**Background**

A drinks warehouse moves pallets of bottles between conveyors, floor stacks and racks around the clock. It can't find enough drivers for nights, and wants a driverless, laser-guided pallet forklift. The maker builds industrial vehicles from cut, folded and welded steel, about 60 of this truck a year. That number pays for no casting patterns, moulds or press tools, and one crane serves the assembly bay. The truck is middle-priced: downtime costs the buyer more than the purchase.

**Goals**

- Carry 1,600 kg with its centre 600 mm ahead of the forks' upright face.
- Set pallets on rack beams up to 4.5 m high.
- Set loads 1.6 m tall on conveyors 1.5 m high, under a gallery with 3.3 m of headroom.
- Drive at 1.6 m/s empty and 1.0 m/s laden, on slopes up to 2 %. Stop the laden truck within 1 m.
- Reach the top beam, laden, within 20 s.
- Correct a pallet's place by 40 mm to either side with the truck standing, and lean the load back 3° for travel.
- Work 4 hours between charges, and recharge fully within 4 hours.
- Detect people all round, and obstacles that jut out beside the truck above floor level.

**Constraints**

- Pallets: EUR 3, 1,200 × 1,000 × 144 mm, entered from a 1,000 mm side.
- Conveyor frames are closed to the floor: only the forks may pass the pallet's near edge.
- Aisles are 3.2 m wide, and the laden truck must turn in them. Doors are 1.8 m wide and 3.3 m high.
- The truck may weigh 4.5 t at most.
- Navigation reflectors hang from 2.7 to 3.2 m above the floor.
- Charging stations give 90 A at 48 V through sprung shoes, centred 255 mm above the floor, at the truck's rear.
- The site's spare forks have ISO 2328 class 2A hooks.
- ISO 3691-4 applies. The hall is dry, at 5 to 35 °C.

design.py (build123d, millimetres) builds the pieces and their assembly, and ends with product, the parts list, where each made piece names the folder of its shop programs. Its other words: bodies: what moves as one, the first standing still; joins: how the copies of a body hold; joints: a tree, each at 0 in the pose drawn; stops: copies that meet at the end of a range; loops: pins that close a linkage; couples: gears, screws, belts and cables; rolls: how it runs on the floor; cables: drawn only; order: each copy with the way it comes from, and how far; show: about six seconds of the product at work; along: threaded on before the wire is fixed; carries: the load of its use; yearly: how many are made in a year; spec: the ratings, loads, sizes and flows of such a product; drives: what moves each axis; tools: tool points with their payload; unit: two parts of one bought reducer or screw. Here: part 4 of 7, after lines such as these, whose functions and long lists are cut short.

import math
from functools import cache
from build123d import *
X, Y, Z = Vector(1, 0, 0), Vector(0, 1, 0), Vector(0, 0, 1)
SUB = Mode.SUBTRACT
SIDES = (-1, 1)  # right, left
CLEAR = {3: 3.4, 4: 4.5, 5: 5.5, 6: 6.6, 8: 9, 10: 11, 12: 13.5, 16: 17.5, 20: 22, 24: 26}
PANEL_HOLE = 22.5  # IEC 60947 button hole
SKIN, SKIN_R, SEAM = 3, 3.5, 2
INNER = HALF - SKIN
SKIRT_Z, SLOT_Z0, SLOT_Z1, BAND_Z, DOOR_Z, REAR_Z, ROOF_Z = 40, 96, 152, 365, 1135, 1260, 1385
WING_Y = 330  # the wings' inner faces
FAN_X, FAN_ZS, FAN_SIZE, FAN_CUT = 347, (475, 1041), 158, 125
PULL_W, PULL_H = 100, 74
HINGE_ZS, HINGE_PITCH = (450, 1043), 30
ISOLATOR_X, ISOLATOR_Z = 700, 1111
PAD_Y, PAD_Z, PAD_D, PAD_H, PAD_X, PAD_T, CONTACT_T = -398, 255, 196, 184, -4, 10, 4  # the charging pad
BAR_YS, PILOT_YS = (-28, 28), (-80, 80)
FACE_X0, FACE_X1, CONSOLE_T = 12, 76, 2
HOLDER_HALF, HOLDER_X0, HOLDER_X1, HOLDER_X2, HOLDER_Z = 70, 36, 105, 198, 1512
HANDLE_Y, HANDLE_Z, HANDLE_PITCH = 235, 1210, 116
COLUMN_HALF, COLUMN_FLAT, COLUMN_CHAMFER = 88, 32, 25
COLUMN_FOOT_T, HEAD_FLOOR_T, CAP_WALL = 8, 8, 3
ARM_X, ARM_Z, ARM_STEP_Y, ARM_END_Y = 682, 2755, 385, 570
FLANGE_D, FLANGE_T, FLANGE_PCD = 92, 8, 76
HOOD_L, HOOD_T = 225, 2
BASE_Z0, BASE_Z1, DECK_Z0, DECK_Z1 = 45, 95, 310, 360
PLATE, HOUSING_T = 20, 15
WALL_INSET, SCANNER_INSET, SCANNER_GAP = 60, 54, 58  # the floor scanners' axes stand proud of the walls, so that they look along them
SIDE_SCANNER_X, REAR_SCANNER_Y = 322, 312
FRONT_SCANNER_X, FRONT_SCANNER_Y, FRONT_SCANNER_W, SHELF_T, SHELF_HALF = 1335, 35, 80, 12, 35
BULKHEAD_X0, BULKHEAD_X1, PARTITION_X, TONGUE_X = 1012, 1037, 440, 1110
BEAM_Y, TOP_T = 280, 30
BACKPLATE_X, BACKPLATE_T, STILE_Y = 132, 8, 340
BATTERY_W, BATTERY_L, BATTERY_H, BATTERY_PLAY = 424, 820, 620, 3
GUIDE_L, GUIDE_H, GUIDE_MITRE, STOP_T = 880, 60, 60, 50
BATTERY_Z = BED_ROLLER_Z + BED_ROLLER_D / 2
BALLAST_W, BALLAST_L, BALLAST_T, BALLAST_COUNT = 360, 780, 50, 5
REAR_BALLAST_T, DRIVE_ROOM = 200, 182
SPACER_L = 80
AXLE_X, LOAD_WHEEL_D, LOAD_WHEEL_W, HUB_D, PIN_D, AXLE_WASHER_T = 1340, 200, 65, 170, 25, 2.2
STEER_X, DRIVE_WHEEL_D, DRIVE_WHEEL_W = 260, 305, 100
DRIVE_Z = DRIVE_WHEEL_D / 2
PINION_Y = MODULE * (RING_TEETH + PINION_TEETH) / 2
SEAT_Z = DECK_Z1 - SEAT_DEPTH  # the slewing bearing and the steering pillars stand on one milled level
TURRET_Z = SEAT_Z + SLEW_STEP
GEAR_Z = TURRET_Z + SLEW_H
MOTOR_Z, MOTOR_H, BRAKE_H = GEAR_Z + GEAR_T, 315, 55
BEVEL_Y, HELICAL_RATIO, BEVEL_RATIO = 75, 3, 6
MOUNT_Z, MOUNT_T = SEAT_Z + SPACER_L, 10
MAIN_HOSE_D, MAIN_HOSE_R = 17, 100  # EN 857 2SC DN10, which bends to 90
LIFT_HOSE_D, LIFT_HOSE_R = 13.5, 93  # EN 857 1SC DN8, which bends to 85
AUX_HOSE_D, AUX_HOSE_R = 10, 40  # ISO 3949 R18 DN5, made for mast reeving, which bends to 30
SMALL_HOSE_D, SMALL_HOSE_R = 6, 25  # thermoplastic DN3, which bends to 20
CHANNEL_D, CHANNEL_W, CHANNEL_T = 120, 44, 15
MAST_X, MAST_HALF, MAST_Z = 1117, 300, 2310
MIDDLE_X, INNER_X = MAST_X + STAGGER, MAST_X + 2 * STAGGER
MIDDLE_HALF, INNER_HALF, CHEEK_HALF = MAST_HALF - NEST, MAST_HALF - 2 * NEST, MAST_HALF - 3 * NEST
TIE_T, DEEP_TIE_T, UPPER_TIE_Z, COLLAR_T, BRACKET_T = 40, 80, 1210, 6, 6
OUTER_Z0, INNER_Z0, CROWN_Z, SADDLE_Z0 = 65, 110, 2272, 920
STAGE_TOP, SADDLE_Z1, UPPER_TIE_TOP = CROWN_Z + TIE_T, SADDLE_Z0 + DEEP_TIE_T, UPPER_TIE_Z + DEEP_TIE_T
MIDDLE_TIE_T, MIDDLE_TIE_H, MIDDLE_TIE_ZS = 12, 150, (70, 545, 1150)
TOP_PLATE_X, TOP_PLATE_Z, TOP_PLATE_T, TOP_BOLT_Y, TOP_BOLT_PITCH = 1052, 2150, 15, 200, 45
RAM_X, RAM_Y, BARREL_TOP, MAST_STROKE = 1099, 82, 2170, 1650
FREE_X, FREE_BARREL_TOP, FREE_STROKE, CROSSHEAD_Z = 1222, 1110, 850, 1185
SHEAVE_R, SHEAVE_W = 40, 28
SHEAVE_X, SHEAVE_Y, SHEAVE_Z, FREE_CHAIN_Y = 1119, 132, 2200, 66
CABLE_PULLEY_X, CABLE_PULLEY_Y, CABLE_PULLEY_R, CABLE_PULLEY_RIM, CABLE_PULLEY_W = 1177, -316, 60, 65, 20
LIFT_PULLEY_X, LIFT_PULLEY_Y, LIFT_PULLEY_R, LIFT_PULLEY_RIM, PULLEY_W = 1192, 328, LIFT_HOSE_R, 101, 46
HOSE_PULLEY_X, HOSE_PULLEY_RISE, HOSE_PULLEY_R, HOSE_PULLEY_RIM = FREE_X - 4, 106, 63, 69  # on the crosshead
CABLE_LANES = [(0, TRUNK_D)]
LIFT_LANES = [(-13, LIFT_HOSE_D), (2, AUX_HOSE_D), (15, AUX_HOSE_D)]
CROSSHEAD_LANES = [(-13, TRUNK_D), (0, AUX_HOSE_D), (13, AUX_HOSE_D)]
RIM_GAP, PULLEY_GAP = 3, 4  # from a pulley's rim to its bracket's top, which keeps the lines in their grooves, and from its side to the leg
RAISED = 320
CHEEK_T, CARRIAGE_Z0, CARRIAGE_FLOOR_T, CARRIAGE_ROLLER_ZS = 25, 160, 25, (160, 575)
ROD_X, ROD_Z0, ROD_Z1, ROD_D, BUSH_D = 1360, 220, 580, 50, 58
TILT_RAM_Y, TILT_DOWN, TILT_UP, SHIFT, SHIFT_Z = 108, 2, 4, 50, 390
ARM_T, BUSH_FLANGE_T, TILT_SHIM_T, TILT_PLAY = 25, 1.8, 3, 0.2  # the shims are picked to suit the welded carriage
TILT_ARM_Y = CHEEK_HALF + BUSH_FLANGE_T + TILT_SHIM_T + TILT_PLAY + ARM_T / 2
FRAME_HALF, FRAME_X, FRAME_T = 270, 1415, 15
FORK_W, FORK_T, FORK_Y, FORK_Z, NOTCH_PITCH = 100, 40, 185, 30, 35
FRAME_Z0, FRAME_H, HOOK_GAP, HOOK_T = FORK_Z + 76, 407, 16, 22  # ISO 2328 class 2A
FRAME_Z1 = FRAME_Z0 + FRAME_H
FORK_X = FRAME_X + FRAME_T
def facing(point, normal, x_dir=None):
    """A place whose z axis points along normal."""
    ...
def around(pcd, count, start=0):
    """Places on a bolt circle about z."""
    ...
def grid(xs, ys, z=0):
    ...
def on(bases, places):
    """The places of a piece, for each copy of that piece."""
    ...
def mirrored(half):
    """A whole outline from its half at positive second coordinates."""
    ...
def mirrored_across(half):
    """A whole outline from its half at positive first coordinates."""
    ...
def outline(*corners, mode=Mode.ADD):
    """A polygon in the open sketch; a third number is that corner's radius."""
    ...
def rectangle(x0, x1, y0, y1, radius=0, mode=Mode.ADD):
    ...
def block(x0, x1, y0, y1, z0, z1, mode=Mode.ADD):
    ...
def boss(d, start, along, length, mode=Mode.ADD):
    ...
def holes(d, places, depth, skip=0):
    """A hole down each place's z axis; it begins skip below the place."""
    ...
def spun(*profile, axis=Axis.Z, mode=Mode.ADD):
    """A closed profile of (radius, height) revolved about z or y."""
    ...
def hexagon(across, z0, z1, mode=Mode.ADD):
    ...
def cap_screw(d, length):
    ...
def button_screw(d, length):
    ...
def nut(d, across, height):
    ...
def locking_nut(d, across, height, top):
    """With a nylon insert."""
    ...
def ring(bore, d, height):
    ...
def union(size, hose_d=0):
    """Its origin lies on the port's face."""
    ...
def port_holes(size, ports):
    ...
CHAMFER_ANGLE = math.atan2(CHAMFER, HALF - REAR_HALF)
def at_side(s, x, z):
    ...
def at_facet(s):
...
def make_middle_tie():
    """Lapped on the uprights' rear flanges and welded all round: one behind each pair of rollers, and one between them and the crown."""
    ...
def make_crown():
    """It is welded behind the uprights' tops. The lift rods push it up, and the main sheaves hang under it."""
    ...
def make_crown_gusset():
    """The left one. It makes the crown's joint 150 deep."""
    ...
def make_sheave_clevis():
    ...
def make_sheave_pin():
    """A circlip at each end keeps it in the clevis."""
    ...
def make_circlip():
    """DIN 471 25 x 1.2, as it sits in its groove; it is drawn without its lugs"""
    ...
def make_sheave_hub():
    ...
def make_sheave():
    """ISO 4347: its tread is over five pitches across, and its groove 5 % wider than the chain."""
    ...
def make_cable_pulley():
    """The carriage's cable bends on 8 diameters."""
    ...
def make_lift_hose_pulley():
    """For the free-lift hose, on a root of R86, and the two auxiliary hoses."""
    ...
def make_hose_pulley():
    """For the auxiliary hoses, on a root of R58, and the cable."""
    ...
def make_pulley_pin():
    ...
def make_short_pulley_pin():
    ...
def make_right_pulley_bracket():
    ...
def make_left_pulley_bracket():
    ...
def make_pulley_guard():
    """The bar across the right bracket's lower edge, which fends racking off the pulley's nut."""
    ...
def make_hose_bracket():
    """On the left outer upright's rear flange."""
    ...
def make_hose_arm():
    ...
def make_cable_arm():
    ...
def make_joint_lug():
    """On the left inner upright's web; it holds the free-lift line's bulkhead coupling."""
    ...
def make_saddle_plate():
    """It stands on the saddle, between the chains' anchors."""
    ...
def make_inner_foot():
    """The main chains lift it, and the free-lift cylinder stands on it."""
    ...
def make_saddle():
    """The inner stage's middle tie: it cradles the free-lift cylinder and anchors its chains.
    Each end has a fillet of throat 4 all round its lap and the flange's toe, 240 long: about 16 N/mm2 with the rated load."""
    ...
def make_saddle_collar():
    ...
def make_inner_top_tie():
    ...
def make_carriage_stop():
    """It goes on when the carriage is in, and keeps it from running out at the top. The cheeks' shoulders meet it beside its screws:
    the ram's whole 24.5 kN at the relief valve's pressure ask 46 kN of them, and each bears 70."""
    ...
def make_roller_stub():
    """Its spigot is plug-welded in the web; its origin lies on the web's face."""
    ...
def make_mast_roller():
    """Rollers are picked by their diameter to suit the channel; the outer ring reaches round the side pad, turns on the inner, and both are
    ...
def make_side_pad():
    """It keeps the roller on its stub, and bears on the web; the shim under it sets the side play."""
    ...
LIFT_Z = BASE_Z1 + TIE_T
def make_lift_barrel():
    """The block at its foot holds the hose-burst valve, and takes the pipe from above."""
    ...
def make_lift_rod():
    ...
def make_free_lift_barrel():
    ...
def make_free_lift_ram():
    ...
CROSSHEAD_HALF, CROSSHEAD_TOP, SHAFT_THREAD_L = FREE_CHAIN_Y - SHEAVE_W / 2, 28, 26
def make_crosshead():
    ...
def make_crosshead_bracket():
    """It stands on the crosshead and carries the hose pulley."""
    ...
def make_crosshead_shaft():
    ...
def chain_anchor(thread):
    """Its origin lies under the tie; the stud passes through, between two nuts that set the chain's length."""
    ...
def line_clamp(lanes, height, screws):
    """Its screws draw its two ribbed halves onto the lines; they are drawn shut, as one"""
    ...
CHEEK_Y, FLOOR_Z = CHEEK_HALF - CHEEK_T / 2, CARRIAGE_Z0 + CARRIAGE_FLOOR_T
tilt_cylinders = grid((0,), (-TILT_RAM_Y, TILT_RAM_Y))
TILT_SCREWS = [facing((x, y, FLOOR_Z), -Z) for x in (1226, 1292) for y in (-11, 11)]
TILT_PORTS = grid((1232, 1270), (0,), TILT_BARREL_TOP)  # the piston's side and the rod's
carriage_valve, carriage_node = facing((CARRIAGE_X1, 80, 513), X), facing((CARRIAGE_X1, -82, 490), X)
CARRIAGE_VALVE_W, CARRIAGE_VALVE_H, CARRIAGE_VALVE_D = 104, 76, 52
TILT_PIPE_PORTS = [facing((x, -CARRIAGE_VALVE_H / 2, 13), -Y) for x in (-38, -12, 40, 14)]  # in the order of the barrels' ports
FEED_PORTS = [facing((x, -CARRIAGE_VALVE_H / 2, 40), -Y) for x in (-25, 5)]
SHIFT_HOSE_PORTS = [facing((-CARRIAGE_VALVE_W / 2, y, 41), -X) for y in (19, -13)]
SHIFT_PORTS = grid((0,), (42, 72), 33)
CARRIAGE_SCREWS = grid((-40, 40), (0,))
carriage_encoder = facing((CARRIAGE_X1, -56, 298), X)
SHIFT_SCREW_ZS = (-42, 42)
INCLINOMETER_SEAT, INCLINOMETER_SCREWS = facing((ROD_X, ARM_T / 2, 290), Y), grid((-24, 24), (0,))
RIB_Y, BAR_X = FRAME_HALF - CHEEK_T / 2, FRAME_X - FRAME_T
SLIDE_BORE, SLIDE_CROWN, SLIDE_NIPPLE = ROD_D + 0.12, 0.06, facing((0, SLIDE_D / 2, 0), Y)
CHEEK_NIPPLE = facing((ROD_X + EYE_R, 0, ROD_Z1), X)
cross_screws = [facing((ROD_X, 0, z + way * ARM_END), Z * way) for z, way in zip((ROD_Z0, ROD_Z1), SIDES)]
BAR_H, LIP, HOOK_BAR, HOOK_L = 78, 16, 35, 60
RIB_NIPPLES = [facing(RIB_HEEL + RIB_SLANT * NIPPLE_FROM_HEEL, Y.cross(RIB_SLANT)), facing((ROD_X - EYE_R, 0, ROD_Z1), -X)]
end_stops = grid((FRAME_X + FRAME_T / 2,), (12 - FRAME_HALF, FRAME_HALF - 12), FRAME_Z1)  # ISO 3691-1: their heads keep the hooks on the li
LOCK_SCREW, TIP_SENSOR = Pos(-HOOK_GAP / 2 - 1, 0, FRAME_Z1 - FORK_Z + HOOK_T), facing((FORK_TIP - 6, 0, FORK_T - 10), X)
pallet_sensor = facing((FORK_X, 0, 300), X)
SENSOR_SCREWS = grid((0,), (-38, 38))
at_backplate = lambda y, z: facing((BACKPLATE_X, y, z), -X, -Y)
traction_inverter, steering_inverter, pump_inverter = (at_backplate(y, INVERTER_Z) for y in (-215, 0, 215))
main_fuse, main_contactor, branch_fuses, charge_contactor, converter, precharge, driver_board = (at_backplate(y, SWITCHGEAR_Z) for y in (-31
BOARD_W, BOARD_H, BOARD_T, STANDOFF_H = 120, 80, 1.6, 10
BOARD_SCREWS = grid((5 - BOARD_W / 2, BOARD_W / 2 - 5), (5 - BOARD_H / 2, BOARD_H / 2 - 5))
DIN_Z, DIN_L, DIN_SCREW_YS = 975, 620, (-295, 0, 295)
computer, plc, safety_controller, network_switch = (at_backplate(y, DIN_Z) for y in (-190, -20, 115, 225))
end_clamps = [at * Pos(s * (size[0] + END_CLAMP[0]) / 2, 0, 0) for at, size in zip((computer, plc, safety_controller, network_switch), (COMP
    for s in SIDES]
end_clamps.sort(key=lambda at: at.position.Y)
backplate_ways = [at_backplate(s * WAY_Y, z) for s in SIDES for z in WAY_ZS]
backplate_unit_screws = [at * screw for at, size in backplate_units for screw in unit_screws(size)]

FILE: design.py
def make_brake_resistor():
    with BuildPart() as resistor:
        block(-30, 30, -150, 150, 0, 3)
        block(-30, 30, -128, 128, 0, 30)
        for x in (-18, -6, 6, 18):
            block(x - 3, x + 3, -128, 128, 22, 30, SUB)
        holes(CLEAR[6], on([Pos(0, 0, 3)], RESISTOR_SCREWS), 3)
    return resistor.part


LID_Z, POLE_XS, POLE_Y = BATTERY_H - 50, (37, -167), -368

def make_battery():
    """16 cells, their management and their fuse, under the sunk lid of a ballasted steel case with lifting eyes."""
    w, l = BATTERY_W / 2, BATTERY_L / 2
    with BuildPart() as battery:
        block(-w, w, -l, l, 0, BATTERY_H)
        chamfer(battery.edges().filter_by(Axis.X).group_by(Axis.Z)[0], 5)
        block(-w + 6, w - 6, -l + 6, l - 6, LID_Z, BATTERY_H, SUB)
        for x in POLE_XS:
            boss(26, (x, POLE_Y, LID_Z), Z, 24)
        for x in (-100, 100):
            for s in SIDES:
                boss(30, (x, s * l, BATTERY_H - 27), Y * -s, 6, SUB)
    return battery.part


def make_battery_plug():
    """Socket and plug, mated; the plug has the handle."""
    with BuildPart() as plug:
        block(0, PLUG_L / 2, -36, 36, 0, 46)
        block(-PLUG_L / 2, 0, -32, 32, 4, 42)
        with BuildSketch(Plane.XZ):
            rectangle(-72, -8, 30, 76, 10)
            rectangle(-62, -18, 42, 66, 5, SUB)
        extrude(amount=7, both=True)
        holes(CLEAR[6], on([Pos(0, 0, 46)], PLUG_SCREWS), 46)
    return plug.part


def make_floor_scanner():
    """It hangs head down, and looks out through the slot along its -x."""
    top = DECK_Z0 - SPACER_L
    with BuildPart() as scanner:
        with BuildSketch():
            RectangleRounded(98, 106, 22)
        extrude(amount=SLOT_Z1 + 2 - top)
        spun((0, SLOT_Z1 + 2 - top), (48, SLOT_Z1 + 2 - top), (48, SLOT_Z0 + 4 - top, 3), (0, SLOT_Z0 + 4 - top))
        holes(8, SCANNER_LEGS, 16)
    return scanner.part


def make_front_scanner():
    """It looks forward under the fork plate, between the wheel housings."""
    with BuildPart() as scanner:
        with BuildSketch():
            RectangleRounded(FRONT_SCANNER_W, FRONT_SCANNER_W, 10)
        extrude(amount=95)
        block(-22, FRONT_SCANNER_W, -FRONT_SCANNER_W, FRONT_SCANNER_W, 14, 44, SUB)
        spun((0, 14), (30, 14), (35, 44), (0, 44))
        holes(5, FRONT_SCANNER_SCREWS, 11)
    return scanner.part


def make_arm_scanner():
    with BuildPart() as scanner:
        spun((0, 0), (44, 0), (44, 135, 3), (40, 135), (40, 140), (42, 140), (42, 165), (36, 168), (40, 212, 5), (0, 212))
        block(-50, 50, 37, 50, 0, 170, SUB)
        holes(5, on([FLIP], FLANGE_SCREWS), 14)
    return scanner.part


def make_arm_beacon():
    with BuildPart() as beacon:
        spun((0, 0), (19, 0), (19, 22, 15), (0, 22))
        holes(4, on([FLIP], BEACON_SCREWS), 10)
    return beacon.part


def make_navigation_scanner():
    with BuildPart() as scanner:
        with BuildSketch():
            RectangleRounded(30, 112, 6)
        extrude(amount=5)
        spun((0, 0), (39, 0), (39, 36), (31, 38), (31, 50), (26, 52), (26, 88), (31, 90), (31, 98, 2), (0, 98))
        holes(CLEAR[5], on([Pos(0, 0, 5)], NAVIGATOR_SCREWS), 5)
    return scanner.part


def make_dome_camera():
    with BuildPart() as camera:
        spun((0, 0), (33, 0), (33, -50, 30), (0, -50))
        holes(4, DOME_SCREWS, 10)
    return camera.part


def make_spot_lamp():
    """It throws a blue spot on the floor behind the truck."""
    aim = Vector(0, -math.sin(math.radians(12)), math.cos(math.radians(12)))
    with BuildPart() as lamp:
        block(-20, 20, -66, 66, 0, 4)
        block(-24, 24, -30, 30, 0, 24)
        with Locations(facing((0, 2, 18), aim)):
            Cylinder(38, 84, align=(Align.CENTER, Align.CENTER, Align.MIN))
        boss(66, Vector(0, 2, 18) + aim * 99, aim, 3, SUB)
        holes(CLEAR[5], on([Pos(0, 0, 4)], SPOT_SCREWS), 4)
    return lamp.part


def make_radio():
    with BuildPart() as case:
        with BuildSketch():
            RectangleRounded(60, 46, 4)
        extrude(amount=32)
        holes(CLEAR[5], on([Pos(0, 0, 32)], RADIO_SCREWS), 32)
        holes(10, on([Pos(0, 0, 32)], RADIO_SCREWS), 8)
    return case.part


def make_touch_panel():
    """Its origin lies on the back of the console's face."""
    with BuildPart() as panel:
        block(-124, 124, -70, 66, -40, 0)
        block(-105.5, 105.5, -63.5, 63.5, 0, 3)
        holes(4, on([Pos(0, -SCREEN_Y, 0)], SCREEN_SCREWS), 12)
    return panel.part


def panel_device(*head):
    """A unit for a 22.5 hole: its barrel is threaded M22 x 1.5."""
    spun((0, -38), (9, -38), (9, -16), (11, -16), (11, 0), *head)


def make_stop_button():
    with BuildPart() as button:
        panel_device((15, 0), (15, 12), (11, 12), (11, 18), (20, 18), (20, 32, 8), (0, 32))
    return button.part


def make_selector_switch():
    with BuildPart() as switch:
        panel_device((15, 0), (15, 9, 2), (0, 9))
        block(-4, 4, -14, 14, 9, 22)
    return switch.part


def make_switch_plate():
    with BuildPart() as plate:
        with BuildSketch():
            RectangleRounded(48, 48, 3)
            Circle(PANEL_HOLE / 2, mode=SUB)
        extrude(amount=1)
    return plate.part


def make_signal_lamp():
    with BuildPart() as lamp:
        panel_device((23, 0), (23, 30, 18), (0, 30))
    return lamp.part


def make_sounder():
    with BuildPart() as sounder:
        panel_device((22, 0), (22, 22, 5), (0, 22))
    return sounder.part


def make_isolator():
    """Its origin lies on the panel's inner face."""
    with BuildPart() as switch:
        block(-38, 38, -36, 36, -72, 0)
        boss(22, (0, 0, 0), Z, 11)
        block(-4, 4, -4, 4, 11, 30)
    return switch.part


def make_isolator_knob():
    with BuildPart() as knob:
        with BuildSketch(Plane.XY.offset(14)):
            Circle(27)
            with Locations(*around(46, 6)):
                Circle(10)
        extrude(amount=24)
        block(-3.99, 3.99, -3.99, 3.99, 14, 30, SUB)
    return knob.part


def make_pendant():
    """The hand control in its cradle."""
    with BuildPart() as unit:
        block(-28, 32, -CRADLE_HALF, CRADLE_HALF, 0, 14)
        block(8, 32, -62, 62, 14, 128)
        with BuildSketch(Plane.YZ.offset(8)):
            rectangle(-40, 40, 20, 124, 18)
        extrude(amount=-34)
        boss(14, (-26, 0, 42), -X, 14)
        holes(5, on([FLIP], PENDANT_SCREWS), 12)
        holes(4, CRADLE_HOLES, 12)
    return unit.part


def make_junction_box():
    with BuildPart() as case:
        with BuildSketch():
            RectangleRounded(94, 102, 6)
        extrude(amount=42)
        holes(5, on([FLIP], JUNCTION_SCREWS), 14)
    return case.part


def make_carriage_valve():
    with BuildPart() as valve:
        add(manifold(CARRIAGE_VALVE_W, CARRIAGE_VALVE_H, CARRIAGE_VALVE_D, CARRIAGE_SCREWS, 6, [(-17, 0), (17, 0)], 26))
        port_holes(6, TILT_PIPE_PORTS + SHIFT_HOSE_PORTS)
        port_holes(8, FEED_PORTS)
    return valve.part


def make_carriage_node():
    return manifold(100, 70, 30, CARRIAGE_SCREWS, 6, [])


def make_pallet_sensor():
    with BuildPart() as sensor:
        block(-12, 12, -46, 46, 0, 4)
        block(-25, 25, -28, 28, 0, 32)
        boss(30, (0, 0, 30), Z, 2, SUB)
        holes(CLEAR[5], on([Pos(0, 0, 4)], SENSOR_SCREWS), 4)
    return sensor.part


def barbs(width, height):
    """Two catches that spring out behind a cover."""
    for s in SIDES:
        with BuildSketch(Plane.XZ) as section:
            outline((s * (width / 2 - 1), -SKIN), (s * (width / 2 + 0.75), -SKIN), (s * (width / 2 - 0.2), -SKIN - 6), (s * (width / 2 - 1), -SKIN - 6))
        extrude(section.sketch, height / 4, both=True)


def make_recessed_pull():
    w, h = PULL_W - 12, PULL_H - 12
    with BuildPart() as pull:
        with BuildSketch():
            RectangleRounded(PULL_W, PULL_H, 10)
        extrude(amount=3)
        block(0.2 - w / 2, w / 2 - 0.2, 0.2 - h / 2, h / 2 - 0.2, -24, 0)
        barbs(w, h)
        with BuildSketch(Plane.YZ):
            outline((2 - h / 2, 3), (2 - h / 2, -22, 14), (h / 2 - 2, -22, 3), (h / 2 - 2, -2), (h / 2 - 14, -2), (h / 2 - 14, 3))
        extrude(amount=w / 2 - 2, both=True, mode=SUB)
    return pull.part


def make_filter_fan():
    cut = FAN_CUT / 2 - 0.2
    with BuildPart() as fan:
        with BuildSketch():
            RectangleRounded(FAN_SIZE, FAN_SIZE, 8)
        extrude(amount=15)
        block(-cut, cut, -cut, cut, -50, 0)
        barbs(FAN_CUT, FAN_CUT)
        with BuildSketch(Plane.YZ):  # louvres that shed drips
            for y in range(-66, 56, 12):
                outline((y, 15), (y + 7, 15), (y + 16, 5), (y + 9, 5))
        extrude(amount=FAN_SIZE / 2 - 10, both=True, mode=SUB)
        spun((22, -50), (58, -50), (58, 6), (22, 6), mode=SUB)
    return fan.part


KNUCKLE_Z, LOCK_GRIP, TONGUE_T = 6, SKIN + PLATE + 0.1, 3


def hinge_leaf(side, knuckles):
    with BuildSketch() as leaf:
        outline(*mirrored([(side * 5.8, 30), (side * 26, 30, 5)]))
        for y0, y1 in knuckles:
            rectangle(0, side * 5.8, y0, y1)
    extrude(leaf.sketch, 5, dir=Z)
    for y0, y1 in knuckles:
        boss(11, (0, y0, KNUCKLE_Z), Y, y1 - y0)
    holes(CLEAR[5], grid((side * HINGE_PITCH / 2,), (-HINGE_PITCH / 2, HINGE_PITCH / 2), 5), 5)


def make_hinge_post_leaf():
    with BuildPart() as leaf:
        hinge_leaf(1, [(-30, -12.05), (12.05, 30)])
        boss(5, (0, -30, KNUCKLE_Z), Y, 60)
    return leaf.part


def make_hinge_door_leaf():
    with BuildPart() as leaf:
        hinge_leaf(-1, [(-12, 12)])
        boss(5.1, (0, -30, KNUCKLE_Z), Y, 60, SUB)
    return leaf.part


def make_door_lock():
    with BuildPart() as lock:
        spun((5.05, -SKIN - PLATE), (LOCK_D / 2, -SKIN - PLATE), (LOCK_D / 2, 0), (11, 0), (11, 5, 2), (7.05, 5), (7.05, 0.95), (5.05, 0.95))
    return lock.part


def make_door_lock_insert():
    with BuildPart() as insert:
        spun((0, -LOCK_GRIP), (5, -LOCK_GRIP), (5, 1), (7, 1), (7, 5), (0, 5))
        block(-3, 3, -3, 3, 0.2 - LOCK_GRIP - TONGUE_T, -LOCK_GRIP)
        hexagon(6, 1.5, 5, SUB)
        boss(4, (0, 0, -LOCK_GRIP - TONGUE_T), Z, 12, SUB)
    return insert.part


def make_door_lock_tongue():
    with BuildPart() as tongue:
        with BuildSketch(Plane.XY.offset(-LOCK_GRIP)):
            rectangle(-9, 9, -42, 9, 8)
            Rectangle(6.04, 6.04, mode=SUB)
        extrude(amount=-TONGUE_T)
    return tongue.part


def make_cover_lock():
    with BuildPart() as lock:
        spun((0, -20), (4, -20), (4, 0), (11, 0), (11, 5, 2), (0, 5))
        hexagon(6, 1, 5, SUB)
    return lock.part


def make_bow_handle():
    half = HANDLE_PITCH / 2
    with BuildPart() as handle:
        with BuildSketch(Plane.XZ):
            outline(*mirrored_across([(half - 10, 22, 6), (half - 10, 0), (half + 10, 0), (half + 10, 34, 12)]))
        extrude(amount=11, both=True)
        holes(6, on([FLIP], HANDLE_SCREWS), 14)
    return handle.part


def make_eye_bolt():
    """Grade 8, with the sizes of DIN 580 M24. The two lift the whole truck."""
    with BuildPart() as eye:
        spun((0, -36), (12, -36), (12, 0), (25, 0), (25, 8), (16, 18), (0, 18))
        with Locations(facing((0, 0, 45), X)):
            Torus(35, 10)
    return eye.part


# ---------------------------------------------------------------- The load

PALLET_L, PALLET_W, PALLET_H, PALLET_BOARD, PALLET_WAY, LAYER_H = 1200, 1000, 144, 22, 100, 258


def make_pallet():
    """EUR 3 pallet: three runners, nine blocks, three cross boards and seven deck boards."""
    xs, edge = (0, (PALLET_L - 145) / 2, PALLET_L - 145), (PALLET_W - 145) / 2
    with BuildPart() as pallet:
        for y in (-edge, 0, edge):
            block(0, PALLET_L, y - 72.5, y + 72.5, 0, PALLET_BOARD)
            for x in xs:
                block(x, x + 145, y - 72.5, y + 72.5, PALLET_BOARD, PALLET_WAY)
        for x in xs:
            block(x, x + 145, -PALLET_W / 2, PALLET_W / 2, PALLET_WAY, PALLET_H - PALLET_BOARD)
        for k in range(-3, 4):
            half = 50 if k % 3 else 72.5
            block(0, PALLET_L, k * edge / 3 - half, k * edge / 3 + half, PALLET_H - PALLET_BOARD, PALLET_H)
    return pallet.part


def make_bottle_load():
    """Six layers of twenty packs in stretch film, which dips at the bottles' necks."""
    with BuildPart() as load:
        with BuildSketch():
            rectangle(16, PALLET_L - 16, 16 - PALLET_W / 2, PALLET_W / 2 - 16, 45)
        extrude(amount=6 * LAYER_H)
        for k in range(6):
            with BuildSketch(Plane.XY.offset(LAYER_H * k)):
                with Locations((PALLET_L / 2, 0)), GridLocations(PALLET_L / 5, PALLET_W / 4, 5, 4):
                    RectangleRounded(PALLET_L / 5 - 2, PALLET_W / 4 - 2, 42)
            extrude(amount=LAYER_H - 45)
    return load.part


# ---------------------------------------------------------------- Where the copies go

HERE = [Location()]
UP = Pos(0, 0, RAISED)
lifted = lambda places: on([UP], places)
both = lambda side_places: [at for s in SIDES for at in side_places(s)]
apart = lambda y: grid((0,), (-y, y))
up = lambda z, places: [at * Pos(0, 0, z) for at in places]
turret, motor = steer_axis * Pos(0, 0, TURRET_Z), steer_axis * Pos(0, 0, MOTOR_Z)
brake, wheel_centre = motor * Pos(0, 0, MOTOR_H), steer_axis * Pos(0, 0, DRIVE_Z)
pinions = [Pos(STEER_X, s * PINION_Y, GEAR_Z) * Rot(0, 0, 90) for s in SIDES]
mast_rollers = rollers(0) + rollers(1) + lifted(rollers(2))
crosshead = Pos(FREE_X, 0, CROSSHEAD_Z + RAISED / 2)
sheaves = on(clevises, [facing((-SHEAVE_W / 2, 0, 0), X)]) + [crosshead * facing((0, s * CROSSHEAD_HALF, 0), Y * s) for s in SIDES]
pulley_pins = [facing((CABLE_PULLEY_X, CABLE_PULLEY_Y - CABLE_PULLEY_W / 2 - PULLEY_GAP, CABLE_PULLEY_Z), Y),
               facing((LIFT_PULLEY_X, LIFT_PULLEY_Y + PULLEY_W / 2 + PULLEY_GAP, LIFT_PULLEY_Z), -Y),
               crosshead * facing((HOSE_PULLEY_X - FREE_X, PULLEY_W / 2 + PULLEY_GAP, HOSE_PULLEY_RISE), -Y)]
pulleys = up(PULLEY_GAP, pulley_pins)
ANCHOR_TIES = [(FRONT_CHAIN_X, SHEAVE_Y, INNER_Z0 - TIE_T, TIE_T), (FREE_X + SHEAVE_R, FREE_CHAIN_Y, CARRIAGE_Z0 + RAISED, CARRIAGE_FLOOR_T),
               (REAR_CHAIN_X, SHEAVE_Y, UPPER_TIE_Z, DEEP_TIE_T), (FREE_X - SHEAVE_R, FREE_CHAIN_Y, SADDLE_Z0, DEEP_TIE_T)]  # x, y, the tie's underside and its thickness
anchors = [Pos(x, s * y, z) for x, y, z, _ in ANCHOR_TIES for s in SIDES]
anchor_seats = [Pos(x, s * y, z + thickness) for x, y, z, thickness in ANCHOR_TIES for s in SIDES]
free_cylinder = Pos(FREE_X, 0, INNER_Z0)
tensioner_screws = on(hose_clamps[:1], HOSE_CLAMP_SCREWS) + on(mast_clamps[1:], MAST_CLAMP_SCREWS) + on(carriage_clamps[:1], CARRIAGE_CLAMP_SCREWS)
tensioner_seats = on(up(CLAMP_SINK - CLAMP_H - CLAMP_PLATE_T, tensioner_screws[:4]) + up(CLAMP_SINK - FLAT_CLAMP_H - BRACKET_T, tensioner_screws[4:]), [FLIP])
slide_blocks = lifted([facing((ROD_X, s * TILT_RAM_Y, ROD_Z0), -Y) for s in SIDES])
rod_bushes = lifted([facing((ROD_X, s * CHEEK_HALF, ROD_Z1), Y * s) for s in SIDES]
                    + [facing((ROD_X, s * (FRAME_HALF - CHEEK_T), z), Y * -s) for s in SIDES for z in (ROD_Z0, ROD_Z1)])
shift_cylinder = UP * Pos(ROD_X, ARM_T / 2 - TILT_ARM_Y, SHIFT_Z)
inclinometer = UP * Pos(0, -TILT_ARM_Y, 0) * INCLINOMETER_SEAT
forks = lifted(grid((FORK_X,), (-FORK_Y, FORK_Y), FORK_Z))
pallet = Pos(FORK_X + FORK_T + 16, 0, FORK_Z + FORK_T + RAISED - PALLET_WAY)
console_devices = on([console_face], grid((0, -SWITCH_X, SWITCH_X), (BUTTON_Y,)))
wing_stops = [wing_face(s) * Pos(0, WING_STOP_Y, 0) for s in SIDES]
isolator = at_side(-1, ISOLATOR_X, ISOLATOR_Z) * Pos(0, 0, -SKIN)
charging_bars, pilot_bars = (on([charging_pad], grid(ys, (0,), PAD_T)) for ys in (BAR_YS, PILOT_YS))
partition_way = facing((PARTITION_X, sum(PARTITION_WAY[:2]) / 2, sum(PARTITION_WAY[2:]) / 2), -X)
arm_ends = up(ARM_END_Y - COLUMN_HALF, arms)
beacons = [head * Pos(0, s * BEACON_Y, 50) for s, head in zip(SIDES, sensor_heads)]
hood_cable_screws = [at for s, head in zip(SIDES, sensor_heads) for at in on([head], sensor_hood_screws(s))]
WALL_YS = (-WALL_Y, WALL_Y - PLATE)

places = {
    # Chassis
    "Base plate": HERE,
    "Scanner shelf": HERE,
    "Rear wall": [Pos(WALL_INSET + PLATE, REAR_WALL_Y, 0) * Rot(0, 0, 90)],
    "Corner wall": [Pos(WALL_INSET + 3, -347, 0) * Rot(0, 0, math.degrees(CHAMFER_ANGLE) - 90)],
    "Short wall": grid((SHORT_WALL_X,), WALL_YS),
    "Side wall": grid((SIDE_SCANNER_X + SCANNER_GAP,), WALL_YS),
    "Deck": HERE,
    "Bulkhead": HERE,
    "Partition": HERE,
    "Wing plate": apart(WING_Y + HOUSING_T / 2),
    "Housing plate": apart(INNER - HOUSING_T / 2),
    "Roof beam": apart(BEAM_Y),
    "Top plate": HERE,
    "Door post": grid((0,), (0, 2 * INNER - PLATE)),
    "Stile": grid((0,), (0, 2 * STILE_Y)),
    "Cabinet rail": HERE,
    "Lock keeper": HERE,
    "Rear jamb": grid((0,), (0, 2 * INNER - 10)),
    "Front jamb": grid((0,), (0, 2 * INNER - 10)),
    "Plug bracket": HERE,
    "Battery guide": battery_guides,
    "Bed roller": on(battery_guides, BED_ROLLERS),
    "Counterweight": [Pos(BATTERY_X, 0, BASE_Z1 + k * BALLAST_T) for k in range(BALLAST_COUNT)],
    "Counterweight bolt": ballast_bolts,
    "Rear counterweight": [Pos(0, 0, BASE_Z1 + REAR_BALLAST_T) * FLIP, Pos(0, 0, BASE_Z1)],
    "Battery": [Pos(BATTERY_X, 0, BATTERY_Z)],
    "Battery stop": battery_stops,
    "Battery stop screw": up(STOP_T, on(battery_stops, STOP_SCREWS)),
    "Battery plug": [battery_plug],
    "Battery plug screw": up(46, on([battery_plug], PLUG_SCREWS)),
    # Load wheels
    "Wheel hub": load_wheels,
    "Load tyre": load_wheels,
    "Wheel bearing outer": load_bearings,
    "Wheel bearing inner": load_bearings,
    "Bearing spacer": up(BEARING_W, load_wheels),
    "Axle washer": on(axles, [Pos(0, 0, HOUSING_T + AXLE_PLAY + k * (LOAD_WHEEL_W + AXLE_WASHER_T)) for k in range(3)]),
    "Axle pin": axles,
    "Axle keeper": axle_keepers,
    "Axle keeper screw": on(axle_keepers, KEEPER_SCREWS),
    # Drive and steering
    "Slewing outer": [steer_axis * Pos(0, 0, SEAT_Z)],
    "Slewing inner": [turret],
    "Slewing screw": slew_screws,
    "Gearbox case": [steer_axis],
    "Gearbox input": [steer_axis],
    "Gearbox layshaft": [steer_axis * Pos(0, BEVEL_Y, 0)],
    "Gearbox output": [wheel_centre],
    "Drive wheel": [wheel_centre],
    "Drive tyre": [wheel_centre],
    "Wheel bolt": on([wheel_centre], WHEEL_BOLTS),
    "Ring gear": [steer_axis * Pos(0, 0, GEAR_Z)],
    "Turret dowel": on([steer_axis * Pos(0, 0, GEAR_Z - DOWEL_SEAT)], TURRET_DOWELS),
    "Traction stator": [motor],
    "Traction rotor": [motor],
    "Turret screw": on([motor * Pos(0, 0, 15)], TURRET_SCREWS),
    "Brake body": [brake],
    "Brake disc": [brake],
    "Brake screw": on([brake * Pos(0, 0, BRAKE_H)], BRAKE_SCREWS),
    "Motor encoder": up(BRAKE_H, [brake]),
    "Motor encoder screw": on([brake * Pos(0, 0, BRAKE_H + 3)], ENCODER_SCREWS),
    "Steering pillar": pillars,
    "Steering mount": mounts,
    "Steering mount washer": up(SPACER_L + MOUNT_T, pillars),
    "Steering mount screw": up(SPACER_L + MOUNT_T + 2, pillars),
    "Steering motor": up(MOUNT_T, mounts[:1]),
    "Steering motor shaft": pinions[:1],
    "Steering encoder": up(MOUNT_T, mounts[1:]),
    "Steering encoder shaft": pinions[1:],
    "Steering unit screw": up(MOUNT_T + 10, on(mounts, MOUNT_SCREWS)),
    "Pinion key": pinions,
    "Steering pinion": pinions,
    "Pinion washer": on(pinions, [FLIP]),
    "Pinion screw": up(4, on(pinions, [FLIP])),
    # Hydraulic supply
    "Pump motor": [pump],
    "Pump motor screw": up(14, on([pump], PUMP_SCREWS)),
    "Gear pump": [gear_pump],
    "Gear pump screw": up(12, on([gear_pump], GEAR_PUMP_SCREWS)),
    "Tank back": HERE,
    "Tank side": HERE,
    "Tank wrapper": HERE,
    "Tank baffle": HERE,
    "Tank boss": tank_ports,
    "Large tank boss": large_ports,
    "Suction strainer": [strainer],
    "Suction union": [gear_pump * PUMP_INLET],
    "Pump elbow": [gear_pump * PUMP_OUTLET],
    "Return filter": [return_filter],
    "Oil coupling": up(TANK_BOSS_H, tank_ports[:1]),
    "Sight glass": up(TANK_BOSS_H, tank_ports[1:]),
    "Tank screw": tank_screws,
    "Valve block": [valve_block],
    "Valve block screw": up(VALVE_D, on([valve_block], VALVE_SCREWS)),
    "Supply block": [supply_block],
    "Supply block screw": up(40, on([supply_block], SUPPLY_SCREWS)),
    "Pressure sensor": [supply_block * PRESSURE_PORT],
    "Main hose end": on([valve_block], MAIN_PORTS) + [supply_block * SUPPLY_INLET, return_filter * FILTER_PORT],
    "Lift hose end": [supply_block * FREE_LIFT_PORT],
    "Auxiliary hose end": on([valve_block], AUX_PORTS) + on([UP * carriage_valve], FEED_PORTS),
    "Shift hose end": on([UP * carriage_valve], SHIFT_HOSE_PORTS) + on([shift_cylinder], SHIFT_PORTS),
    "Lift pipe union": on([supply_block], RAM_PORTS) + on(up(LIFT_Z, rams), [LIFT_PORT]),
    "Free-lift union": [free_cylinder * FREE_PORT],
    "Tilt pipe union": on([UP * carriage_valve], TILT_PIPE_PORTS) + on(lifted(tilt_cylinders), TILT_PORTS),
    "Hose joint": [hose_joint],
    "Bulkhead nut": [hose_joint * Pos(0, 0, -BRACKET_T) * FLIP],
    "Pipe nut": up(-JOINT_L, [hose_joint]),
    # Mast
    "Lower tie": HERE,
    "Right outer upright": HERE,
    "Left outer upright": HERE,
    "Upper tie": HERE,
    "Top bracket": [Location(), Pos(0, 0, 2 * top_bolts[1].position.Z) * FLIP],
    "Top spacer": apart(MAST_HALF - CHANNEL_W / 2),
    "Mast top plate": HERE,
    "Cylinder collar": grid((RAM_X,), (-RAM_Y, RAM_Y), TOP_PLATE_Z + COLLAR_T),
    "Top plate washer": top_bolts,
    "Top plate bolt": up(3, top_bolts),
    "Mast washer": upper_bolts,
    "Mast bolt": up(MAST_WASHER_T, upper_bolts),
    "Foot shim": apart(WING_Y - FOOT_SHIM_T / 2),
    "Foot washer": foot_bolts,
    "Foot bolt": up(3, foot_bolts),
    "Lift barrel": up(LIFT_Z, rams),
    "Lift rod": up(LIFT_Z, rams),
    "Cylinder screw": on(up(BASE_Z1, rams) + [Pos(FREE_X, 0, INNER_Z0 - TIE_T)], [FLIP]),
    "Middle tie": [Pos(0, 0, z) for z in MIDDLE_TIE_ZS],
    "Right middle upright": HERE,
    "Left middle upright": HERE,
    "Crown": HERE,
    "Crown gusset": [Pos(MIDDLE_X - MIDDLE_TIE_T / 2, 0, 0) * Rot(0, 0, turn) for turn in (180, 0)],
    "Right pulley bracket": HERE,
    "Left pulley bracket": HERE,
    "Pulley guard": HERE,
    "Pulley bracket screw": up(BRACKET_T, bracket_screws),
    "Lift rod screw": up(STAGE_TOP, rams),
    "Sheave clevis": clevises,
    "Clevis screw": up(CLEVIS_H + TIE_T, on(clevises, CLEVIS_SCREWS)),
    "Sheave pin": on(clevises, [facing((SHEAVE_PIN_L / 2, 0, 0), -X)]),
    "Sheave pin circlip": on(clevises, [facing((s * (SHEAVE_PIN_L / 2 - PIN_RIM - CIRCLIP_T), 0, 0), X * s) for s in SIDES]),
    "Sheave hub": sheaves,
    "Sheave": sheaves,
    "Sheave washer": up(SHEAVE_W, sheaves[2:]),
    "Sheave screw": up(SHEAVE_W + 4, sheaves[2:]),
    "Cable pulley": pulleys[:1],
    "Lift hose pulley": pulleys[1:2],
    "Hose pulley": pulleys[2:],
    "Short pulley pin": pulley_pins[:1],
    "Pulley pin": pulley_pins[1:],
    "Pulley screw": up(PIN_SEAT, pulley_pins),
    "Pulley nut": on(pulley_pins, [Pos(0, 0, -BRACKET_T) * FLIP]),
    "Inner foot": HERE,
    "Right inner upright": HERE,
    "Left inner upright": HERE,
    "Saddle": HERE,
    "Inner top tie": HERE,
    "Saddle collar": HERE,
    "Carriage stop": HERE,
    "Saddle collar screw": collar_screws,
    "Carriage stop screw": stop_screws,
    "Roller stub": mast_rollers,
    "Mast roller": mast_rollers,
    "Pad shim": up(STUB_TOP, mast_rollers),
    "Side pad": mast_rollers,
    "Free-lift barrel": [free_cylinder],
    "Free-lift ram": up(RAISED / 2, [free_cylinder]),
    "Crosshead": [crosshead],
    "Crosshead bracket": [crosshead],
    "Crosshead shaft": [crosshead * facing((0, 0.2 - CROSSHEAD_HALF - SHEAVE_W, 0), Y)],
    "Chain anchor": anchors[:4],
    "Long chain anchor": anchors[4:],
    "Anchor lock nut": anchor_seats,
    "Anchor nut": on(anchors, [FLIP]),
    "Hose bracket": HERE,
    "Hose arm": HERE,
    "Joint lug": HERE,
    "Cable arm": HERE,
    "Saddle plate": HERE,
    "Mast clamp": mast_clamps,
    "Hose clamp": hose_clamps,
    "Carriage clamp": carriage_clamps[:1] + lifted(carriage_clamps[1:]),

    "Clamp screw": on(mast_clamps[:1], MAST_CLAMP_SCREWS) + on(hose_clamps[1:], HOSE_CLAMP_SCREWS) + on(lifted(carriage_clamps[1:]), CARRIAGE_CLAMP_SCREWS),
    "Tensioner screw": tensioner_screws,
    "Tensioner washer": tensioner_seats,
    "Tensioner nut": up(1.6, tensioner_seats),
    "Wire encoder": [mast_encoder, UP * carriage_encoder],
    "Wire encoder screw": up(4, on([mast_encoder, UP * carriage_encoder], WIRE_SCREWS)),
    # Carriage and forks
    "Carriage cheek": lifted(apart(CHEEK_Y)),
    "Carriage floor": [UP],
    "Carriage wall": [UP],
    "Rod bush": rod_bushes,
    "Grease nipple": on(lifted(apart(CHEEK_Y)), [CHEEK_NIPPLE]) + on(lifted(apart(RIB_Y)), RIB_NIPPLES),
    "Tilt barrel": lifted(tilt_cylinders),
    "Tilt ram": lifted(tilt_cylinders),
    "Slide block": slide_blocks,
    "Long grease nipple": on(slide_blocks, [SLIDE_NIPPLE]),
    "Tilt cylinder screw": up(CARRIAGE_FLOOR_T, on(lifted(tilt_cylinders), TILT_SCREWS)),
    "Carriage valve": [UP * carriage_valve],
    "Carriage valve screw": up(CARRIAGE_VALVE_D, on([UP * carriage_valve], CARRIAGE_SCREWS)),
    "Carriage node": [UP * carriage_node],
    "Carriage node screw": up(30, on([UP * carriage_node], CARRIAGE_SCREWS)),
    "Guide rod": lifted([facing((ROD_X, -FRAME_HALF - SHIFT, z), Y) for z in (ROD_Z0, ROD_Z1)]),
    "Tilt arm": lifted(apart(TILT_ARM_Y)),
    "Tilt shim": up(BUSH_FLANGE_T + TILT_PLAY, rod_bushes[:2]),
    "Inclinometer": [inclinometer],
    "Inclinometer screw": up(4, on([inclinometer], INCLINOMETER_SCREWS)),
    "Rod cross screw": on(lifted(apart(TILT_ARM_Y)), cross_screws),
    "Shift barrel": [shift_cylinder],
    "Shift rod": [shift_cylinder],
    "Shift cylinder screw": [shift_cylinder * facing((0, 12, z), Y) for z in SHIFT_SCREW_ZS],
    "Shift rod screw": [UP * facing((ROD_X, -FRAME_HALF, SHIFT_Z), -Y)],
    "Frame rib": lifted(apart(RIB_Y)),
    "Frame bar": lifted([Pos(BAR_X, 0, z) for z in (FRAME_Z0 + LIP, FRAME_Z1 - LIP - BAR_H)]),
    "Fork plate": [UP],
    "Pallet sensor": [UP * pallet_sensor],
    "Pallet sensor screw": up(4, on([UP * pallet_sensor], SENSOR_SCREWS)),
    "Fork": forks,
    "Fork tip sensor": on(forks, [TIP_SENSOR]),
    "Fork lock screw": on(forks, [LOCK_SCREW]),
    "Fork end stop": lifted(end_stops),
    # Electrical cabinet
    "Backplate": HERE,
    "Backplate trim": backplate_ways,
    "Backplate screw": backplate_screws,
    "Power inverter": [traction_inverter, pump_inverter],
    "Steering inverter": [steering_inverter],
    "Main fuse": [main_fuse],
    "Branch fuses": [branch_fuses],
    "Contactor": [main_contactor],
    "Charge contactor": [charge_contactor],
    "Converter": [converter],
    "Precharge unit": [precharge],
    "Unit screw": backplate_unit_screws,
    "Distribution block": [distribution],
    "Distribution screw": on([distribution], unit_screws(DISTRIBUTION)),
    "DIN rail": [at_backplate(0, DIN_Z)],
    "DIN rail screw": [at_backplate(y, DIN_Z) * Pos(0, 0, 1) for y in DIN_SCREW_YS],
    "Computer": [computer],
    "PLC": [plc],
    "Safety controller": [safety_controller],
    "Network switch": [network_switch],
    "Rail end clamp": end_clamps,
    "Board standoff": on([driver_board], BOARD_SCREWS),
    "Valve driver board": up(STANDOFF_H, [driver_board]),
    "Board screw": up(STANDOFF_H + BOARD_T, on([driver_board], BOARD_SCREWS)),
    "Brake resistor": [brake_resistor],
    "Brake resistor screw": up(3, on([brake_resistor], RESISTOR_SCREWS)),
    "Partition trim": [partition_way],
    "Bulkhead grommet": bulkhead_ways,
    "Deck grommet": [charge_way],
    "Scanner lead grommet": scanner_ways,
    "Spacer": on(floor_scanners, SCANNER_LEGS),
    "Floor scanner": floor_scanners,
    "Floor scanner screw": up(SPACER_L + DECK_Z1 - DECK_Z0, on(floor_scanners, SCANNER_LEGS)),
    "Front scanner": [front_scanner],
    "Front scanner screw": up(SHELF_T, on([front_scanner], FRONT_SCANNER_SCREWS)),
    # Covers
    "Corner skirt": [Location(), Pos(0, 0, 2 * SKIRT_SCREW_Z) * FLIP],
    "Rear skirt": HERE,
    "Side skirt": TWINS,
    "Skirt screw": both(corner_skirt_screws) + rear_skirt_screws + both(side_skirt_screws),
    "Wheel cover": noses,
    "Wheel cover screw": on(noses, NOSE_SCREWS),
    "Right corner cover": HERE,
    "Left corner cover": HERE,
    "Rear hatch": HERE,
    "Side hatch": TWINS,
    "Corner cover screw": corner_screws(-1, COVER_SCREW_Z) + corner_screws(1, COVER_SCREW_Z),
    "Charging boss": HERE,
    "Charging boss screw": on(pad_rear_screws, [BEHIND]),
    "Charging plate": [charging_pad],
    "Charging plate screw": up(PAD_T, on([charging_pad], PAD_SCREWS)),
    "Charging plate bolt": up(PAD_T, on([charging_pad], PAD_BOLTS)),
    "Charging plate nut": on(up(PAD_X, on([charging_pad], PAD_BOLTS)), [BEHIND]),
    "Charging bar": charging_bars,
    "Pilot bar": pilot_bars,
    "Contact bar screw": up(CONTACT_T, on(charging_bars, BAR_SCREWS) + on(pilot_bars, PILOT_SCREWS)),
    "Right door": HERE,
    "Left door": HERE,
    "Hinge post leaf": both(hinges),
    "Hinge door leaf": both(hinges),
    "Hinge door screw": up(5, hinge_holes(-1, -1) + hinge_holes(1, -1)),
    "Hinge nut": on(hinge_holes(-1, -1) + hinge_holes(1, -1), [BEHIND]),
    "Hinge post screw": up(5, hinge_holes(-1, 1) + hinge_holes(1, 1)),
    "Door lock": both(door_locks),
    "Door lock insert": both(door_locks),
    "Door lock nut": on(both(door_locks), [BEHIND]),
    "Door lock tongue": both(door_locks),
    "Door lock screw": on(both(door_locks), [Pos(0, 0, -LOCK_GRIP - TONGUE_T) * FLIP]),
    "Cover lock": rear_hatch_locks + both(side_hatch_locks),
    "Recessed pull": [rear_hatch_pull] + both(side_hatch_pulls) + [door_pull(s) for s in SIDES] + both(battery_door_pulls),
    "Side panel": TWINS,
    "Side panel screw": both(side_panel_screws),
    "Battery door": TWINS,
    "Battery door screw": both(battery_door_screws),
    "Filter fan": both(fans),
    "Isolator": [isolator],
    "Isolator knob": [isolator],
    "Junction box": [junction_box(s) * BEHIND for s in SIDES],
    "Junction box screw": on([junction_box(s) for s in SIDES], JUNCTION_SCREWS),
    "Wing cover": [wing_face(s) * Pos(0, 0, -SKIN / 2) * Rot(0, 90 + 90 * s, 0) for s in SIDES],
    "Wing cover screw": both(wing_screws),
    "Roof": HERE,
    "Eye bolt": [eye_bolts[0] * Rot(0, 0, -30), eye_bolts[1] * Rot(0, 0, 45)],
    "Signal lamp": wing_lamps,
    "Hood": HERE,
    "Hood screw": both(hood_side_screws) + hood_top_screws,
    "Clip screw": clip_screws,
    "Clip nut": on(clip_screws, [BEHIND]),
    "Bow handle": handles,
    "Bow handle screw": on(on(handles, HANDLE_SCREWS), [BEHIND]),
    "Sounder": [at_facet(s) for s in SIDES],
    "Console cowl": HERE,
    "Holder cheek": apart(HOLDER_HALF - SKIN / 2),
    "Pendant holder": HERE,
    "Console": HERE,
    "Console screw": console_screws,
    "Touch panel": [console_face * Pos(0, SCREEN_Y, -CONSOLE_T)],
    "Touch panel screw": on([console_face], SCREEN_SCREWS),
    "Stop button": up(1, console_devices[:1] + wing_stops),
    "Stop button collar": console_devices[:1] + wing_stops,
    "Selector switch": up(1, console_devices[1:]),
    "Switch plate": console_devices[1:],
    "Panel nut": on(console_devices, [Pos(0, 0, -CONSOLE_T) * FLIP]) + on(wing_stops + wing_lamps + [at_facet(s) for s in SIDES], [BEHIND]) + up(SKIN, [isolator]),
    "Pendant": [pendant],
    "Pendant screw": on(on([pendant], PENDANT_SCREWS), [BEHIND]),
    "Cradle screw": cradle_screws,
    # Sensor column
    "Column foot": HERE,
    "Lower column": HERE,
    "Upper column": HERE,
    "Column front": HERE,
    "Head floor": HERE,
    "Column screw": column_screws,
    "Head cap": HERE,
    "Head cap screw": cap_screws,
    "Navigation scanner": [navigator],
    "Navigation scanner screw": up(5, on([navigator], NAVIGATOR_SCREWS)),
    "Dome camera": [dome],
    "Dome camera screw": up(HEAD_FLOOR_T, on([dome], DOME_SCREWS)),
    "Rivet nut": on(arms, FLANGE_SCREWS) + on([spot_lamp], SPOT_SCREWS) + on([radio], RADIO_SCREWS),
    "Spot lamp": [spot_lamp],
    "Spot lamp screw": up(4, on([spot_lamp], SPOT_SCREWS)),
    "Radio": [radio],
    "Radio screw": up(24, on([radio], RADIO_SCREWS)),
    "Arm flange": arms + up(-FLANGE_T, arm_ends),
    "Arm tube": up(FLANGE_T, arms),
    "Arm extension": up(ARM_STEP_Y - COLUMN_HALF - ARM_LAP, arms),
    "Arm screw": up(FLANGE_T, on(arms, FLANGE_SCREWS)),
    "Right sensor hood": sensor_heads[:1],
    "Left sensor hood": sensor_heads[1:],
    "Sensor hood screw": hood_cable_screws,
    "Sensor hood nut": on(hood_cable_screws, [Pos(0, 0, -HOOD_T) * FLIP]),
    "Arm scanner": up(HOOD_T, arm_ends),
    "Arm scanner screw": on(on(up(-FLANGE_T, arm_ends), FLANGE_SCREWS), [FLIP]),
    "Arm beacon": beacons,
    "Arm beacon screw": on(on(beacons, [Pos(0, 0, -HOOD_T) * FLIP]), BEACON_SCREWS),
    # Load
    "Pallet": [pallet],
    "Bottle load": up(PALLET_H, [pallet]),
}


def each(name, piece):
    return [at * piece for at in places[name]]


if __name__ == "__main__":
    assembly = Compound(children=[
        *each("Base plate", make_base_plate()),  # Base plate
        *each("Scanner shelf", make_scanner_shelf()),  # Scanner shelf
        *each("Rear wall", make_rear_wall()),  # Rear wall
        *each("Corner wall", make_corner_wall()),  # Corner wall
        *each("Short wall", make_short_wall()),  # Short wall
        *each("Side wall", make_side_wall()),  # Side wall
        *each("Deck", make_deck()),  # Deck
        *each("Bulkhead", make_bulkhead()),  # Bulkhead
        *each("Partition", make_partition()),  # Partition
        *each("Wing plate", make_wing_plate()),  # Wing plate
        *each("Housing plate", make_housing_plate()),  # Housing plate
        *each("Roof beam", make_roof_beam()),  # Roof beam
        *each("Top plate", make_top_plate()),  # Top plate
        *each("Door post", make_door_post()),  # Door post
        *each("Stile", make_stile()),  # Stile
        *each("Cabinet rail", make_cabinet_rail()),  # Cabinet rail
        *each("Lock keeper", make_lock_keeper()),  # Lock keeper
        *each("Rear jamb", make_rear_jamb()),  # Rear jamb
        *each("Front jamb", make_front_jamb()),  # Front jamb
        *each("Plug bracket", make_plug_bracket()),  # Plug bracket
        *each("Battery guide", make_battery_guide()),  # Battery guide
        *each("Bed roller", make_bed_roller()),  # Bed roller
        *each("Counterweight", make_counterweight()),  # Counterweight
        *each("Counterweight bolt", cap_screw(20, 280)),  # Counterweight bolt
        *each("Rear counterweight", make_rear_counterweight()),  # Rear counterweight
        *each("Battery", make_battery()),  # Battery
        *each("Battery stop", make_battery_stop()),  # Battery stop
        *each("Battery stop screw", cap_screw(12, 70)),  # Battery stop screw
        *each("Battery plug", make_battery_plug()),  # Battery plug
        *each("Battery plug screw", cap_screw(6, 60)),  # Battery plug screw
        *each("Wheel hub", make_wheel_hub()),  # Wheel hub
        *each("Load tyre", make_load_tyre()),  # Load tyre
        *each("Wheel bearing outer", ring(BEARING_RACE + 0.4, BEARING_D, BEARING_W)),  # Wheel bearing outer
        *each("Wheel bearing inner", ring(PIN_D, BEARING_RACE, BEARING_W)),  # Wheel bearing inner
        *each("Bearing spacer", make_bearing_spacer()),  # Bearing spacer
        *each("Axle washer", make_axle_washer()),  # Axle washer
        *each("Axle pin", make_axle_pin()),  # Axle pin
        *each("Axle keeper", make_axle_keeper()),  # Axle keeper
        *each("Axle keeper screw", cap_screw(8, 20)),  # Axle keeper screw
        *each("Slewing outer", make_slewing_outer()),  # Slewing outer
        *each("Slewing inner", make_slewing_inner()),  # Slewing inner
        *each("Slewing screw", cap_screw(12, 50)),  # Slewing screw
        *each("Gearbox case", make_gearbox_case()),  # Gearbox case
        *each("Gearbox input", make_gearbox_input()),  # Gearbox input
        *each("Gearbox layshaft", make_gearbox_layshaft()),  # Gearbox layshaft
        *each("Gearbox output", make_gearbox_output()),  # Gearbox output
        *each("Drive wheel", make_drive_wheel()),  # Drive wheel
        *each("Drive tyre", make_drive_tyre()),  # Drive tyre
        *each("Wheel bolt", cap_screw(12, 30)),  # Wheel bolt
        *each("Ring gear", make_ring_gear()),  # Ring gear
        *each("Turret dowel", ring(0, DOWEL_D, DOWEL_L)),  # Turret dowel
        *each("Traction stator", make_traction_stator()),  # Traction stator
        *each("Traction rotor", make_traction_rotor()),  # Traction rotor
        *each("Turret screw", cap_screw(10, 100)),  # Turret screw
        *each("Brake body", make_brake_body()),  # Brake body
        *each("Brake disc", make_brake_disc()),  # Brake disc
        *each("Brake screw", cap_screw(6, 70)),  # Brake screw
        *each("Motor encoder", make_motor_encoder()),  # Motor encoder
        *each("Motor encoder screw", cap_screw(4, 10)),  # Motor encoder screw
        *each("Steering pillar", make_steering_pillar()),  # Steering pillar
        *each("Steering mount", make_steering_mount()),  # Steering mount
        *each("Steering mount washer", ring(10.5, 20, 2)),  # Steering mount washer
        *each("Steering mount screw", cap_screw(10, 120)),  # Steering mount screw
        *each("Steering motor", make_steering_motor()),  # Steering motor
        *each("Steering motor shaft", make_output_shaft()),  # Steering motor shaft
        *each("Steering encoder", make_steering_encoder()),  # Steering encoder
        *each("Steering encoder shaft", make_output_shaft()),  # Steering encoder shaft
        *each("Steering unit screw", cap_screw(8, 20)),  # Steering unit screw
        *each("Pinion key", make_pinion_key()),  # Pinion key
        *each("Steering pinion", make_steering_pinion()),  # Steering pinion
        *each("Pinion washer", ring(8.4, 32, 4)),  # Pinion washer
        *each("Pinion screw", cap_screw(8, 20)),  # Pinion screw
        *each("Pump motor", make_pump_motor()),  # Pump motor
        *each("Pump motor screw", cap_screw(10, 35)),  # Pump motor screw
        *each("Gear pump", make_gear_pump()),  # Gear pump
        *each("Gear pump screw", cap_screw(10, 30)),  # Gear pump screw
        *each("Tank back", make_tank_back()),  # Tank back
        *each("Tank side", make_tank_side()),  # Tank side
        *each("Tank wrapper", make_tank_wrapper()),  # Tank wrapper
        *each("Tank baffle", make_tank_baffle()),  # Tank baffle
        *each("Tank boss", make_tank_boss()),  # Tank boss
        *each("Large tank boss", make_large_tank_boss()),  # Large tank boss
        *each("Suction strainer", make_suction_strainer()),  # Suction strainer
        *each("Suction union", make_suction_union()),  # Suction union
        *each("Pump elbow", make_pump_elbow()),  # Pump elbow
        *each("Return filter", make_return_filter()),  # Return filter
        *each("Oil coupling", make_oil_coupling()),  # Oil coupling
        *each("Sight glass", make_sight_glass()),  # Sight glass
        *each("Tank screw", cap_screw(8, 16)),  # Tank screw
        *each("Valve block", make_valve_block()),  # Valve block
        *each("Valve block screw", cap_screw(8, 80)),  # Valve block screw
        *each("Supply block", make_supply_block()),  # Supply block
        *each("Supply block screw", cap_screw(8, 55)),  # Supply block screw
        *each("Pressure sensor", make_pressure_sensor()),  # Pressure sensor
        *each("Main hose end", union(12, MAIN_HOSE_D)),  # Main hose end
        *each("Lift hose end", union(10, LIFT_HOSE_D)),  # Lift hose end
        *each("Auxiliary hose end", union(8, AUX_HOSE_D)),  # Auxiliary hose end
        *each("Shift hose end", union(6, SMALL_HOSE_D)),  # Shift hose end
        *each("Lift pipe union", union(12)),  # Lift pipe union
        *each("Free-lift union", union(10)),  # Free-lift union
        *each("Tilt pipe union", union(6)),  # Tilt pipe union
        *each("Hose joint", make_hose_joint()),  # Hose joint
        *each("Bulkhead nut", nut(16, 22, 6)),  # Bulkhead nut
        *each("Pipe nut", make_pipe_nut()),  # Pipe nut
        *each("Lower tie", make_lower_tie()),  # Lower tie
        *each("Right outer upright", make_right_outer_upright()),  # Right outer upright
        *each("Left outer upright", make_left_outer_upright()),  # Left outer upright
        *each("Upper tie", make_upper_tie()),  # Upper tie
        *each("Top bracket", make_top_bracket()),  # Top bracket
        *each("Top spacer", make_top_spacer()),  # Top spacer
        *each("Mast top plate", make_mast_top_plate()),  # Mast top plate
        *each("Cylinder collar", make_cylinder_collar()),  # Cylinder collar
        *each("Top plate washer", ring(17, 30, 3)),  # Top plate washer
        *each("Top plate bolt", cap_screw(16, 35)),  # Top plate bolt
        *each("Mast washer", ring(17, 40, MAST_WASHER_T)),  # Mast washer
        *each("Mast bolt", cap_screw(16, 70)),  # Mast bolt
        *each("Foot shim", make_foot_shim()),  # Foot shim
        *each("Foot washer", ring(17, 30, 3)),  # Foot washer
        *each("Foot bolt", cap_screw(16, 45)),  # Foot bolt
        *each("Lift barrel", make_lift_barrel()),  # Lift barrel
        *each("Lift rod", make_lift_rod()),  # Lift rod
        *each("Cylinder screw", cap_screw(12, 60)),  # Cylinder screw
        *each("Middle tie", make_middle_tie()),  # Middle tie
        *each("Right middle upright", make_right_middle_upright()),  # Right middle upright
        *each("Left middle upright", make_left_middle_upright()),  # Left middle upright
        *each("Crown", make_crown()),  # Crown
        *each("Crown gusset", make_crown_gusset()),  # Crown gusset
        *each("Right pulley bracket", make_right_pulley_bracket()),  # Right pulley bracket
        *each("Left pulley bracket", make_left_pulley_bracket()),  # Left pulley bracket
        *each("Pulley guard", make_pulley_guard()),  # Pulley guard
        *each("Pulley bracket screw", cap_screw(8, 25)),  # Pulley bracket screw
        *each("Lift rod screw", cap_screw(12, 60)),  # Lift rod screw
        *each("Sheave clevis", make_sheave_clevis()),  # Sheave clevis
        *each("Clevis screw", cap_screw(12, 55)),  # Clevis screw
        *each("Sheave pin", make_sheave_pin()),  # Sheave pin
        *each("Sheave pin circlip", make_circlip()),  # Sheave pin circlip
        *each("Sheave hub", make_sheave_hub()),  # Sheave hub
        *each("Sheave", make_sheave()),  # Sheave
        *each("Sheave washer", ring(10.5, 36, 4)),  # Sheave washer
        *each("Sheave screw", cap_screw(10, 25)),  # Sheave screw
        *each("Cable pulley", make_cable_pulley()),  # Cable pulley
        *each("Lift hose pulley", make_lift_hose_pulley()),  # Lift hose pulley
        *each("Hose pulley", make_hose_pulley()),  # Hose pulley
        *each("Short pulley pin", make_short_pulley_pin()),  # Short pulley pin
        *each("Pulley pin", make_pulley_pin()),  # Pulley pin
        *each("Pulley screw", cap_screw(10, 30)),  # Pulley screw
        *each("Pulley nut", locking_nut(10, 16, 8.4, 11.4)),  # Pulley nut
        *each("Inner foot", make_inner_foot()),  # Inner foot
        *each("Right inner upright", make_right_inner_upright()),  # Right inner upright
        *each("Left inner upright", make_left_inner_upright()),  # Left inner upright
        *each("Saddle", make_saddle()),  # Saddle
        *each("Inner top tie", make_inner_top_tie()),  # Inner top tie
        *each("Saddle collar", make_saddle_collar()),  # Saddle collar
        *each("Carriage stop", make_carriage_stop()),  # Carriage stop
        *each("Saddle collar screw", cap_screw(8, 20)),  # Saddle collar screw
        *each("Carriage stop screw", cap_screw(12, 65)),  # Carriage stop screw
        *each("Roller stub", make_roller_stub()),  # Roller stub
        *each("Mast roller", make_mast_roller()),  # Mast roller
        *each("Pad shim", ring(22, 32, SHIM_T)),  # Pad shim
        *each("Side pad", make_side_pad()),  # Side pad
        *each("Free-lift barrel", make_free_lift_barrel()),  # Free-lift barrel
        *each("Free-lift ram", make_free_lift_ram()),  # Free-lift ram
        *each("Crosshead", make_crosshead()),  # Crosshead
        *each("Crosshead bracket", make_crosshead_bracket()),  # Crosshead bracket
        *each("Crosshead shaft", make_crosshead_shaft()),  # Crosshead shaft
        *each("Chain anchor", chain_anchor(ANCHOR_THREAD)),  # Chain anchor
        *each("Long chain anchor", chain_anchor(LONG_ANCHOR_THREAD)),  # Long chain anchor
        *each("Anchor lock nut", nut(16, 24, 8)),  # Anchor lock nut
        *each("Anchor nut", nut(16, 24, 14.8)),  # Anchor nut
        *each("Hose bracket", make_hose_bracket()),  # Hose bracket
        *each("Hose arm", make_hose_arm()),  # Hose arm
        *each("Joint lug", make_joint_lug()),  # Joint lug
        *each("Cable arm", make_cable_arm()),  # Cable arm

        *each("Saddle plate", make_saddle_plate()),  # Saddle plate
        *each("Mast clamp", line_clamp(CABLE_LANES, CLAMP_H, MAST_CLAMP_SCREWS)),  # Mast clamp
        *each("Hose clamp", line_clamp(LIFT_LANES, CLAMP_H, HOSE_CLAMP_SCREWS)),  # Hose clamp
        *each("Carriage clamp", line_clamp(CROSSHEAD_LANES, FLAT_CLAMP_H, CARRIAGE_CLAMP_SCREWS)),  # Carriage clamp
        *each("Clamp screw", button_screw(6, 25)),  # Clamp screw
        *each("Tensioner screw", button_screw(6, 35)),  # Tensioner screw
        *each("Tensioner washer", ring(6.4, 12, 1.6)),  # Tensioner washer
        *each("Tensioner nut", locking_nut(6, 10, 5.2, 7)),  # Tensioner nut
